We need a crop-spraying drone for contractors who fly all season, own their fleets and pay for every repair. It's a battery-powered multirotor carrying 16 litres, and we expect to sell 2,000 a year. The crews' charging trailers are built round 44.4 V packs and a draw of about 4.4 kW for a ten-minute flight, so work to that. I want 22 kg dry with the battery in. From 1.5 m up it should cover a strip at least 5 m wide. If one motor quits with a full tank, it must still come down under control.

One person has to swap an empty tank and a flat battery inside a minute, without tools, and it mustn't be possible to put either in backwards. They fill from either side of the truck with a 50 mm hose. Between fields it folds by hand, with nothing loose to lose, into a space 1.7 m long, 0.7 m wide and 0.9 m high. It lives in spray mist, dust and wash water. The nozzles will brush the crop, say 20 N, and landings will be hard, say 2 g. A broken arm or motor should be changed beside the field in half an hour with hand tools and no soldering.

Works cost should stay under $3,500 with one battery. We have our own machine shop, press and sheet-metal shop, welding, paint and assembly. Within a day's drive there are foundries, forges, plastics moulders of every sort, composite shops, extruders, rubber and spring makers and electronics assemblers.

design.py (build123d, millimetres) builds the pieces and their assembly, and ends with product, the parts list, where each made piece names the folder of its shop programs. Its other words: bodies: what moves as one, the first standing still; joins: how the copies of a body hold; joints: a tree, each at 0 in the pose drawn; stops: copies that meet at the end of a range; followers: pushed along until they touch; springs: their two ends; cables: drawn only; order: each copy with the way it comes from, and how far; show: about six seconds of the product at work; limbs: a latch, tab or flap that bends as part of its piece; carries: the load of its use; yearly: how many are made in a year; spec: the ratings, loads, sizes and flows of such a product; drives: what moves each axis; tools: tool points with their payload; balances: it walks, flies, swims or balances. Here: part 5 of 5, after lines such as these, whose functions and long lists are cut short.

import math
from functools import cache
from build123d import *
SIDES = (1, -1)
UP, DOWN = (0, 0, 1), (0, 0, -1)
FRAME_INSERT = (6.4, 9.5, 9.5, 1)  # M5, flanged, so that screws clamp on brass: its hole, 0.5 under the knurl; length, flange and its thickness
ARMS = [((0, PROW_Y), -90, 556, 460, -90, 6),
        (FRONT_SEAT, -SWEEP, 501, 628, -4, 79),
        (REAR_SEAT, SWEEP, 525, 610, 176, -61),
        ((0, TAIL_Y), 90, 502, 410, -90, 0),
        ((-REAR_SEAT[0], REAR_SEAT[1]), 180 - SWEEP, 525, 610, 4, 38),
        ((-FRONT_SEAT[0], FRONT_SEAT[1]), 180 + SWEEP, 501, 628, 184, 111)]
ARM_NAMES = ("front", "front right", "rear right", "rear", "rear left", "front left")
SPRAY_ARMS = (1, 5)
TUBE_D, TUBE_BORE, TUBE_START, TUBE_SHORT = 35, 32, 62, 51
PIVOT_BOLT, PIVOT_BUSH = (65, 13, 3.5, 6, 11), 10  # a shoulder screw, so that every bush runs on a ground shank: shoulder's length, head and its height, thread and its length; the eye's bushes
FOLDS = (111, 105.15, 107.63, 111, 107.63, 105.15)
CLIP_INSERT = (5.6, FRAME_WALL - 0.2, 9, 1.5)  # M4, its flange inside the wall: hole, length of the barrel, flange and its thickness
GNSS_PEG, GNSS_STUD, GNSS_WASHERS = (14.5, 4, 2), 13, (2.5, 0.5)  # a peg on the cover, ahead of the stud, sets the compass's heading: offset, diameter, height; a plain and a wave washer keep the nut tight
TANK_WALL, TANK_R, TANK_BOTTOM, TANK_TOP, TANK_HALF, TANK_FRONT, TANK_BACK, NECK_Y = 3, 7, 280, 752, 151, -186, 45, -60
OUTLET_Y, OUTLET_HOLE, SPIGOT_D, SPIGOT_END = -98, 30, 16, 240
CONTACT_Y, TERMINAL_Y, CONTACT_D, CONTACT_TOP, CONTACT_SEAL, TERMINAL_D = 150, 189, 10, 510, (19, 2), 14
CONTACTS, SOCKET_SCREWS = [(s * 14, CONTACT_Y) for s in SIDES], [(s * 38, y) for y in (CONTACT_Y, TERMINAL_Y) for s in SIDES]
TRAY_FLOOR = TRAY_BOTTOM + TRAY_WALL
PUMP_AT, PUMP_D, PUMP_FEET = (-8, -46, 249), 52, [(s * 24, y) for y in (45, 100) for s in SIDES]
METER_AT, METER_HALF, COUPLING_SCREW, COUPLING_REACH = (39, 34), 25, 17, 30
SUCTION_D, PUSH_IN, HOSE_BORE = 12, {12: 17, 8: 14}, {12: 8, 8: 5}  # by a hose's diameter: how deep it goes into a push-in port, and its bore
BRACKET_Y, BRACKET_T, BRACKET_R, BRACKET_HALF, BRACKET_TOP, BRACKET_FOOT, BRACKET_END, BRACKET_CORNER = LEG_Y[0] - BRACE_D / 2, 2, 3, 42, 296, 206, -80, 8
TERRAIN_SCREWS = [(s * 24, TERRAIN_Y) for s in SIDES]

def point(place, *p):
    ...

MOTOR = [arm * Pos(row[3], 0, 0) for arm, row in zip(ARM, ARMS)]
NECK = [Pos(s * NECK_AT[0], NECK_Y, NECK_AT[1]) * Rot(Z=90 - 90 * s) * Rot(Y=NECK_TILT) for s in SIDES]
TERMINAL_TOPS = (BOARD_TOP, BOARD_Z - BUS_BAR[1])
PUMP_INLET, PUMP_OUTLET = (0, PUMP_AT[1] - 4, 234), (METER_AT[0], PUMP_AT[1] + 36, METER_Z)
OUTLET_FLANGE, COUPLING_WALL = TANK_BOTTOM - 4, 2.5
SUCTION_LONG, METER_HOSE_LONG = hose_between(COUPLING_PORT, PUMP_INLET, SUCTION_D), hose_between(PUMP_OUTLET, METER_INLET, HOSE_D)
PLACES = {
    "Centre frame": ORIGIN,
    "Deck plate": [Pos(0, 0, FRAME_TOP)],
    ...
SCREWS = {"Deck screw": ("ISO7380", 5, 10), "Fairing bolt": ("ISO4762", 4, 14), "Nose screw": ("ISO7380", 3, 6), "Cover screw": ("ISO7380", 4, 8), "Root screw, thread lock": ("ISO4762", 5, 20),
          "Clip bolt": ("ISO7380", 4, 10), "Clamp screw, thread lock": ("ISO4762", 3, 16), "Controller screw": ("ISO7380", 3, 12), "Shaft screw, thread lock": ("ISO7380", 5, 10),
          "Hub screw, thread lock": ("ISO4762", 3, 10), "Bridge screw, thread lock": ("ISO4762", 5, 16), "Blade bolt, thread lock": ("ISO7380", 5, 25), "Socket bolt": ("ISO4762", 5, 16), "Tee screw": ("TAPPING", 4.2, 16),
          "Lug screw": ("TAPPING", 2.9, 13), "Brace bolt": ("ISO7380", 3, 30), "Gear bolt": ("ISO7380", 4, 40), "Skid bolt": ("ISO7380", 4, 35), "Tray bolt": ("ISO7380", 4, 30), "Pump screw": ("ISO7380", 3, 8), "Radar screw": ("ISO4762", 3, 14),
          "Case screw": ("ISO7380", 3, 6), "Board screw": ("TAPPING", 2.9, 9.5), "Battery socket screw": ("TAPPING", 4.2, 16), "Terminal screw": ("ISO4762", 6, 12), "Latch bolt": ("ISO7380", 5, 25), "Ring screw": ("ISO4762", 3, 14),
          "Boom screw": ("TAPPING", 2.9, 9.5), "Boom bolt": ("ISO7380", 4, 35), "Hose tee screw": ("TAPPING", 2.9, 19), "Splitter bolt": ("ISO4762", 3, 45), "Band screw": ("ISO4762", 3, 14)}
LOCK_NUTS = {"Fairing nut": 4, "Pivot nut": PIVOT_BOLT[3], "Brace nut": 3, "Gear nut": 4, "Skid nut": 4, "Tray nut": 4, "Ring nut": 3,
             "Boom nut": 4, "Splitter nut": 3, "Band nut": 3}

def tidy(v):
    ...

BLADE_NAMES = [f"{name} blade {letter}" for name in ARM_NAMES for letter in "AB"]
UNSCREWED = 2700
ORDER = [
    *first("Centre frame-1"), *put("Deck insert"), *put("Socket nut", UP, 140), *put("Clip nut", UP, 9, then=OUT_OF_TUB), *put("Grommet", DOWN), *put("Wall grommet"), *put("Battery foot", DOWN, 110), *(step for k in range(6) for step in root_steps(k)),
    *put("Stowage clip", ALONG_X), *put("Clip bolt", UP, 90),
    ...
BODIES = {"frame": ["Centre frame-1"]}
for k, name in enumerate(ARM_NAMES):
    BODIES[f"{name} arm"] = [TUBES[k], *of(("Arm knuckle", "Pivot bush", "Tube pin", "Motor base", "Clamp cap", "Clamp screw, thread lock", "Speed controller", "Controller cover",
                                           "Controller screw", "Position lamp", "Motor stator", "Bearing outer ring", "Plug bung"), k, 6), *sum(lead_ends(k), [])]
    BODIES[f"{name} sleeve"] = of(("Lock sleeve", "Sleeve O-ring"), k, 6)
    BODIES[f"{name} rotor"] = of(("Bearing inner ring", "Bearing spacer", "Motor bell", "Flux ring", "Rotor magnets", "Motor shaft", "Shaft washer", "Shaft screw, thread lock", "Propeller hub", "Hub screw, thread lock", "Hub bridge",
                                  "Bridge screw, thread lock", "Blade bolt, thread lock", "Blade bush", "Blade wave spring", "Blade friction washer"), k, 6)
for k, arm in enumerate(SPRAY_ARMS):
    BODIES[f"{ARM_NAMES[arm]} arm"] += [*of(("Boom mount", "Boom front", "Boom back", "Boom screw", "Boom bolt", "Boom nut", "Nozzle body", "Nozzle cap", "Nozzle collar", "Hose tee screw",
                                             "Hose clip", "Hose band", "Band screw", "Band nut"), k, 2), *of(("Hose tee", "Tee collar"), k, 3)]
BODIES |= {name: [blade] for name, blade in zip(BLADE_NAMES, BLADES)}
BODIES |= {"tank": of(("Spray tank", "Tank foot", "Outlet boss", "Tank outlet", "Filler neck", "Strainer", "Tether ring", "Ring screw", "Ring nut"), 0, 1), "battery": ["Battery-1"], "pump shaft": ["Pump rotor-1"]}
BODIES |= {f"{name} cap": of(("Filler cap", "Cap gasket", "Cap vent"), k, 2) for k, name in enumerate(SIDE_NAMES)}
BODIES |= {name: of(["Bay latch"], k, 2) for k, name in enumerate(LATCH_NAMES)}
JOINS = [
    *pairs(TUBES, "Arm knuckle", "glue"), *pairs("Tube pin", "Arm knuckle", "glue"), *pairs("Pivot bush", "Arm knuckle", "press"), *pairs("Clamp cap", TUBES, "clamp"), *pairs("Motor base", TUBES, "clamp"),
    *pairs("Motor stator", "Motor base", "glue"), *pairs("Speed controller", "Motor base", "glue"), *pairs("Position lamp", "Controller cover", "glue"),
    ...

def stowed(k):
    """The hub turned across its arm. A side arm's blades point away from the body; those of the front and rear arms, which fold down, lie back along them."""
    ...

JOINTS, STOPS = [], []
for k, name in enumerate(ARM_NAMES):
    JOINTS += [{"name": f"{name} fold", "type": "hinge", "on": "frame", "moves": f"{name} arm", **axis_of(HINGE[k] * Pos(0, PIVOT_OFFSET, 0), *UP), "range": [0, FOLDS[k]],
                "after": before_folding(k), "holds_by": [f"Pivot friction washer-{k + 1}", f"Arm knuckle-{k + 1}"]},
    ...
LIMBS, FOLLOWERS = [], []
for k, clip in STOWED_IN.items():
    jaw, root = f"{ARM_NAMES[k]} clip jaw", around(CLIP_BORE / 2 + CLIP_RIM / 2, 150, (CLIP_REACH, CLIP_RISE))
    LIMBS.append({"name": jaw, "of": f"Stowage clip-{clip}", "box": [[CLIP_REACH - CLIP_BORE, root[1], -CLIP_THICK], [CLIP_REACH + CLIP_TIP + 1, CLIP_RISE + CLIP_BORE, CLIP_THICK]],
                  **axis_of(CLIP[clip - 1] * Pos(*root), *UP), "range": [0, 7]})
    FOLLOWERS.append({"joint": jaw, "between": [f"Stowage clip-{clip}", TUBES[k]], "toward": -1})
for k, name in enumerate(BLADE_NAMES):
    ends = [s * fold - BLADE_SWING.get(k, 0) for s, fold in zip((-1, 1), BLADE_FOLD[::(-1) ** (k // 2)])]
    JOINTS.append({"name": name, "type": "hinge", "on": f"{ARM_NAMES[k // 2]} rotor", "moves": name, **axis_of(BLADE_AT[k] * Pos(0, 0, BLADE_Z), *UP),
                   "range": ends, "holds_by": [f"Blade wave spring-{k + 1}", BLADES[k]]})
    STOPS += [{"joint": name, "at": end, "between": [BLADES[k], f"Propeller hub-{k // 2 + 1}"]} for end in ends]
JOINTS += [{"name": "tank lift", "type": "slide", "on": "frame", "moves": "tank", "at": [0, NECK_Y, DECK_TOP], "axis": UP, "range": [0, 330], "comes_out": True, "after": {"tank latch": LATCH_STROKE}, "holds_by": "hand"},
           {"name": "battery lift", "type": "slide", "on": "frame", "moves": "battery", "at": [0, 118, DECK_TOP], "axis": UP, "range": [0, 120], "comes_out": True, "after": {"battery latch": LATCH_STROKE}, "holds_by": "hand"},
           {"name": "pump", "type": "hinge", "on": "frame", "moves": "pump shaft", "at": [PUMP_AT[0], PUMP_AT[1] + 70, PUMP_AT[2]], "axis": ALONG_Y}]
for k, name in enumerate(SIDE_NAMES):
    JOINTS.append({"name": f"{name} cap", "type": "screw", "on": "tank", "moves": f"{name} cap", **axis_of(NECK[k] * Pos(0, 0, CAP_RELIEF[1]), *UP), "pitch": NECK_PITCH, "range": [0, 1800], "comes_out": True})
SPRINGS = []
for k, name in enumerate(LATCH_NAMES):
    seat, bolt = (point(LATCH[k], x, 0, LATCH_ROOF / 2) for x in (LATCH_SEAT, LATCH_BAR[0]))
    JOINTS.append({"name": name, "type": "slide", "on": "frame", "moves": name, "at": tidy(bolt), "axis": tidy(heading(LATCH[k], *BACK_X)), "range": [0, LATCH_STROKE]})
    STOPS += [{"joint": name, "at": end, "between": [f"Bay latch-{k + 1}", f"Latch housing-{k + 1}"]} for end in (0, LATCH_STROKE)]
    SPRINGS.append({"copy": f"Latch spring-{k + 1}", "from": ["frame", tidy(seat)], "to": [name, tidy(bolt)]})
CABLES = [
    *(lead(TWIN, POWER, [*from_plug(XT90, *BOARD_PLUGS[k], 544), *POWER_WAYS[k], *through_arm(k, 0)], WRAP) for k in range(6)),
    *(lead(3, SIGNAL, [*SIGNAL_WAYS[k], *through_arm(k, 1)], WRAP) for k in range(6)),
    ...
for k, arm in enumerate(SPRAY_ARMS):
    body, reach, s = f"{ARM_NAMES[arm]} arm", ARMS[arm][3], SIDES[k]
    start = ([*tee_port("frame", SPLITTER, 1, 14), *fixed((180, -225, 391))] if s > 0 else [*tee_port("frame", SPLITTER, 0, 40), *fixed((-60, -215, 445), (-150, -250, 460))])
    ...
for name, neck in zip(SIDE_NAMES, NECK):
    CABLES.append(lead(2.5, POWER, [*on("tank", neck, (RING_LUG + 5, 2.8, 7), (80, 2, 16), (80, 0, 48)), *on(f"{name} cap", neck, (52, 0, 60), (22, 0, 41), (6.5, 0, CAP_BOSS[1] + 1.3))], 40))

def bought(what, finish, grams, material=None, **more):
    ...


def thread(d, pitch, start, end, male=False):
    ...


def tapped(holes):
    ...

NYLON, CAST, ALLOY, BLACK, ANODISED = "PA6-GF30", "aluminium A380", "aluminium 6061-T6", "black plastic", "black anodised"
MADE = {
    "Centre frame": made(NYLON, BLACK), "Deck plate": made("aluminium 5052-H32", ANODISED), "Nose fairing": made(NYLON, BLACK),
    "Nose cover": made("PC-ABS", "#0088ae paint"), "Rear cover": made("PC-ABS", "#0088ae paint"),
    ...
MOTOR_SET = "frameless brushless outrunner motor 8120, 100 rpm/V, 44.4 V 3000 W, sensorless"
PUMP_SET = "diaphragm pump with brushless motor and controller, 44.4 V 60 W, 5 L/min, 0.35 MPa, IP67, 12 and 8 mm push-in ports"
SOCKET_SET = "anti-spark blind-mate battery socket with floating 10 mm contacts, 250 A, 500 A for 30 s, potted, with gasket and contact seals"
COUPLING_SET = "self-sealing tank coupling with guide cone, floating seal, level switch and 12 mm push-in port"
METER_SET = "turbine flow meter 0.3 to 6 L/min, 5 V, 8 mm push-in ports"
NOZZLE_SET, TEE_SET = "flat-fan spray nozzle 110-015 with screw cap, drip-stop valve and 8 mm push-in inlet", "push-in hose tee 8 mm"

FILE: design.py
BOUGHT = {
    **{name: {"bought": f"{standard} {'M' * (standard != 'TAPPING')}{d}x{length}", "finish": "stainless steel"} for name, (standard, d, length) in SCREWS.items()},
    **{name: {"bought": f"ISO10511 M{d}", "finish": "stainless steel"} for name, d in LOCK_NUTS.items()},
    "Radar nut": {"bought": "CLINCH M3"}, "Case nut": {"bought": "CLINCH M3"}, "Nose insert": {"bought": "INSERT M3x4"}, "Deck nut": {"bought": "CLINCH M4"}, "Backing nut": {"bought": "CLINCH M5"},
    "Sleeve O-ring": {"bought": "ORING 35x2"}, "Tube pin": {"bought": "ISO2338 4x40"}, "Battery foot": {"bought": "FOOT 10x3"},
    **{name: bought("flanged heat-set insert M5 x 9.5, 6.9 over the knurl, for a 6.4 hole", "brass", 1.7, "brass C360", threads=[thread(5, 0.8, (0, 0, 0), (0, 0, -FRAME_INSERT[1]))])
       for name in ("Deck insert", "Socket nut")},
    "Clip nut": bought("flanged press-in insert M4, 6.0 over the knurl, for a 5.6 hole", "brass", 1, "brass C360", threads=[thread(4, 0.7, (0, 0, 0), (0, 0, -CLIP_INSERT[1] - CLIP_INSERT[3]))]),
    "Socket limiter": bought("flanged compression limiter 5.3 x 8 x 4.5, knurled", "brass", 2.2, "brass C360"),
    "Pivot bolt": bought("low-head shoulder screw 8 x 65, M6, ground shoulder", "stainless steel", 31, "stainless steel 304",
                         threads=[thread(PIVOT_BOLT[3], 1, (0, 0, -PIVOT_BOLT[0]), (0, 0, -PIVOT_BOLT[0] - PIVOT_BOLT[4]), True)]),
    "Satellite antenna washer": {"bought": "ISO7089 M12"}, "Satellite antenna wave washer": {"bought": "DIN137 M12"},
    "Bearing outer ring": {"bought": "BEARING 6901"}, "Bearing inner ring": {"bought": "BEARING 6901"}, "Satellite antenna nut": {"bought": "ISO4035 M12"},
    **{name: bought(f"carbon fibre tube 35 x 32 x {ARMS[k][3] - TUBE_SHORT - TUBE_START:g}", "#303034 plastic", round(0.245 * (ARMS[k][3] - TUBE_SHORT - TUBE_START)), "carbon fibre")
       for name, k in (("Front arm tube", 0), ("Long arm tube", 1), ("Middle arm tube", 2), ("Short arm tube", 3))},
    "Pivot bush": bought("plain bush 8 x 10 x 10, acetal", "grey plastic", 0.4, "acetal (POM)"), "Cheek bush": bought("flanged plain bush 8 x 10 x 8, bronze", "brass", 2.8, "phosphor bronze"),
    "Pivot friction washer": bought("friction washer 10.2 x 16 x 2, moulded lining, coefficient 0.4", "dark grey plastic", 0.6, "phenolic laminate"),
    "Root dowel": bought("hollow dowel 5.3 x 10 x 6, aluminium", "aluminium", 0.9, "aluminium 6061-T6"),
    "Bearing spacer": bought("ground bearing spacer 12 x 15 x 17", "stainless steel", 8, "stainless steel 420"), "Shaft washer": bought("ISO 7093 washer M5", "stainless steel", 1.5, "stainless steel 304"),
    "Blade bush": bought("spacer sleeve 5.1 x 10 x 14, hard-anodised aluminium", ANODISED, 2, ALLOY), "Blade friction washer": bought("nylon washer 10.2 x 20 x 1", "black plastic", 0.3, "PA6"),
    "Blade wave spring": bought("wave spring washer 10.4 x 16, free height 1.9, 90 N/mm", "stainless steel", 0.5, "stainless spring steel 301"),
    "Pivot disc springs": bought("pair of disc springs 8.2 x 16 x 0.9, free height 2.5, 2000 N/mm", "stainless steel", 2.1, "stainless spring steel 301"),
    "Motor stator": bought(MOTOR_SET, "copper", 400), "Rotor magnets": bought(MOTOR_SET, "steel", 64),
    "Speed controller": bought("potted speed controller (ESC) 44.4 V 80 A", "dark grey plastic", 65), "Position lamp": bought("LED position lamp 12 V 1 W, sealed", "clear", 5, "PC"),
    "Pump": bought(PUMP_SET, BLACK, 300, threads=tapped(((PUMP_AT[0] + u, PUMP_AT[1] + v, TRAY_FLOOR), UP, 3, 7) for u, v in PUMP_FEET)), "Pump rotor": bought(PUMP_SET, "steel", 88),
    "Flow meter": bought(METER_SET, BLACK, 35, threads=tapped(((METER_AT[0] + s * 9, METER_AT[1], TRAY_FLOOR), UP, 3, 7) for s in SIDES)),
    "Tank coupling": bought(COUPLING_SET, BLACK, 30, "PP", threads=tapped(((s * COUPLING_SCREW, OUTLET_Y, TRAY_FLOOR), UP, 3, 7) for s in SIDES)),
    "Coupling seal": bought(COUPLING_SET, "black rubber", 1, "rubber FKM"),
    **{name: bought(port_of, "#1560d8 plastic", 0.5, "acetal (POM)") for name, port_of in (
        ("Coupling collar", COUPLING_SET), ("Pump inlet collar", PUMP_SET), ("Pump outlet collar", PUMP_SET), ("Meter collar", METER_SET))},
    "Suction hose": bought(f"polyurethane hose 12 x 8, {SUCTION_LONG} long", "clear", 4, "TPU"), "Meter hose": bought(f"polyurethane hose 8 x 5, {METER_HOSE_LONG} long", "clear", 2, "TPU"),
    "Tank outlet": bought("self-closing tank outlet M24 x 1.5 with 50 mesh filter and seal", BLACK, 25, "PP", threads=[thread(24, 1.5, (0, 0, OUTLET_FLANGE), (0, 0, TANK_BOTTOM + 5), True)]),
    "Outlet boss": bought("spin-weld tank boss M24 x 1.5, HDPE", "white plastic", 6, "HDPE", threads=[thread(24, 1.5, (0, 0, OUTLET_FLANGE), (0, 0, TANK_BOTTOM + 5))]),
    "Strainer": bought("filler strainer basket 93 mm", "white plastic", 16, "PP"), "Cap vent": bought("push-in rubber breather valve with tether eye", "black rubber", 1, "rubber FKM"),
    "Nozzle body": bought(NOZZLE_SET, BLACK, 30, "acetal (POM)", threads=[thread(16, 1.5, (0, 0, -57), (0, 0, -68), True)]),
    "Nozzle cap": bought(NOZZLE_SET, "#00a070 plastic", 8, "PP", threads=[thread(16, 1.5, (0, 0, -57), (0, 0, -68))]), "Nozzle collar": bought(NOZZLE_SET, "#1560d8 plastic", 0.4, "acetal (POM)"),
    "Hose tee": bought(TEE_SET, BLACK, 10, "acetal (POM)"), "Tee collar": bought(TEE_SET, "#1560d8 plastic", 0.4, "acetal (POM)"), "Hose clip": bought("push-in clip for 8 mm hose", BLACK, 0.5, "PA6"),
    "Splitter spacer": bought("nylon spacer 3.2 x 7 x 25", BLACK, 1, "PA6"),
    "Forward radar": bought("24 GHz obstacle radar 12 V 2 W, IP67", "#303236 plastic", 110),
    "Terrain radar": bought("24 GHz terrain radar 12 V 2 W, IP67", BLACK, 85, threads=tapped(((*p, BRACKET_FOOT), DOWN, 3, 6) for p in TERRAIN_SCREWS)),
    **{name: bought(what, "dark grey plastic", grams) for name, what, grams in (
        ("Flight controller", "flight controller 5 V 3 W with inertial unit and barometer", 90), ("Power module", "power module 44.4 V to 5 V 3 A and 12 V 2 A, fused", 45),
        ("Radio receiver", "2.4 GHz radio receiver 5 V 2 W", 35), ("CAN hub", "CAN hub 12 V 1 W", 45))},
    "Satellite antenna": bought("GNSS antenna with compass 12 V 1 W on a 120 mm mast, keyed foot, M12 stud with locking patch", BLACK, 75, threads=[thread(12, 1.75, (0, 0, 0), (0, 0, -GNSS_STUD), True)]),
    "Radio antenna": bought("2.4 GHz whip antenna with SMA bulkhead", BLACK, 20, threads=[thread(6.35, 0.706, (0, 0, 0), (0, 0, 9), True)]),

    "Radio antenna nut": bought("SMA nut 1/4-36", "brass", 0.5, "brass C360", threads=[thread(6.35, 0.706, (0, 0, 0), (0, 0, 2))]),
    "Arm grommet": bought("push-in cable sleeve 14 x 16", "black rubber", 1, "rubber EPDM"), "Grommet": bought("cable grommet 12 x 16", "black rubber", 1.5, "rubber EPDM"),
    "Wall grommet": bought("slide-in cable grommet 13 x 16", "black rubber", 1.5, "rubber EPDM"), "Edge trim": bought("rubber edge trim for 2 mm sheet, 170 long", "black rubber", 2, "rubber EPDM"),
    "Arm socket": bought("XT90 board socket", "yellow plastic", 8), "Arm plug": bought("XT90 plug", "yellow plastic", 7), "Spur plug": bought("XT30 socket and plug", "yellow plastic", 2),
    **{f"Drive power {half}": bought(f"5.5 mm bullet {half} 100 A in an insulating sleeve", "red plastic", 2.2) for half in ("socket", "plug")},
    **{f"Drive signal {half}": bought(f"keyed 3-pole round {half}, 8 mm, sealed", BLACK, 1.2) for half in ("socket", "plug")},
    "Terminal boot": bought("insulating boot for an M6 bus-bar terminal", "red rubber", 2.5, "silicone"),
    "Battery": bought("plug-in lithium polymer battery 12S 44.4 V 22 Ah in a hard case, with protection board and thermistor", "#34363a plastic", 5100),
    "Battery socket": bought(SOCKET_SET, BLACK, 100, NYLON), "Battery socket gasket": bought(SOCKET_SET, "black rubber", 1, "foam"), "Contact seal": bought(SOCKET_SET, "black rubber", 0.1, "foam"),
    **{name: bought(SOCKET_SET, "copper", 55, "copper", threads=tapped([((x, TERMINAL_Y, top), DOWN, 6, 12)])) for name, (x, _), top in zip(("Battery contact", "Battery return contact"), CONTACTS, TERMINAL_TOPS)},
}


def running(turns):
    return {f"{name} rotor": 360 * turns * (-1) ** k for k, name in enumerate(ARM_NAMES)} | {"pump": 360 * turns}


STOWED = {joint: angle for k in range(6) for joint, angle in stowed(k).items()}
PARKED = {joint: angle + STOWED.get(joint, 0) for joint, angle in running(8).items()}
RELEASED = {joint: angle for joint, angle in STOWED.items() if joint in BLADE_NAMES} | {f"{name} sleeve": UNSCREWED for name in ARM_NAMES}

product = {
    "name": "Six-rotor crop-spraying drone, 16 litres",
    "yearly": 2000,
    "pieces": {name: {"folder": name.lower().replace(" ", "_"), **MADE[name]} if name in MADE else BOUGHT[name] for name in PLACES},
    "bodies": BODIES,
    "joins": JOINS,
    "joints": JOINTS,
    "stops": STOPS,
    "springs": SPRINGS,
    "limbs": LIMBS,
    "followers": FOLLOWERS,
    "drives": [*({"joint": f"{name} rotor", "by": [f"Motor stator-{k + 1}", f"Rotor magnets-{k + 1}"], "rated": 3, "peak": 6, "speed": 24000} for k, name in enumerate(ARM_NAMES)),
               {"joint": "pump", "by": ["Pump-1", "Pump rotor-1"], "rated": 0.15, "peak": 0.3, "speed": 18000}],
    "tools": [{"on": "Spray tank-1", "at": [0, NECK_Y, 570], "payload_kg": 16}],
    "balances": True,
    "cables": CABLES,
    "order": ORDER,
    "carries": [{"on": ["Spray tank-1"], "newtons": 160}],
    "show": [{"move": running(1), "seconds": 0.6}, {"move": running(7), "seconds": 2.6, "steady": True}, {"move": PARKED, "seconds": 0.8}, {"move": RELEASED, "seconds": 0.8},
             *({"move": {f"{ARM_NAMES[k]} fold": FOLDS[k] for k in arms}, "seconds": 0.9} for arms in ((0, 2, 3, 4), SPRAY_ARMS))],
    "spec": {"grams": 22000,
             "flows": [{"of": "water", "bar": 0.05, "in": point(NECK[0], 0, 0, 20), "out": [0, PUMP_INLET[1] + PUSH_IN[SUCTION_D] + 3, PUMP_INLET[2]], "bore": 4}],  # as far as the pump's valves
             "loads": [{"on": f"Motor base-{k + 1}", "newtons": 150, "way": UP, "at": tidy(motor.position)} for k, motor in enumerate(MOTOR)],  # full thrust
             "volts": 44.4, "watts": 4400, "run_hours": 0.17, "use": "vehicle, outdoor, wet", "rpm": 2600},
}
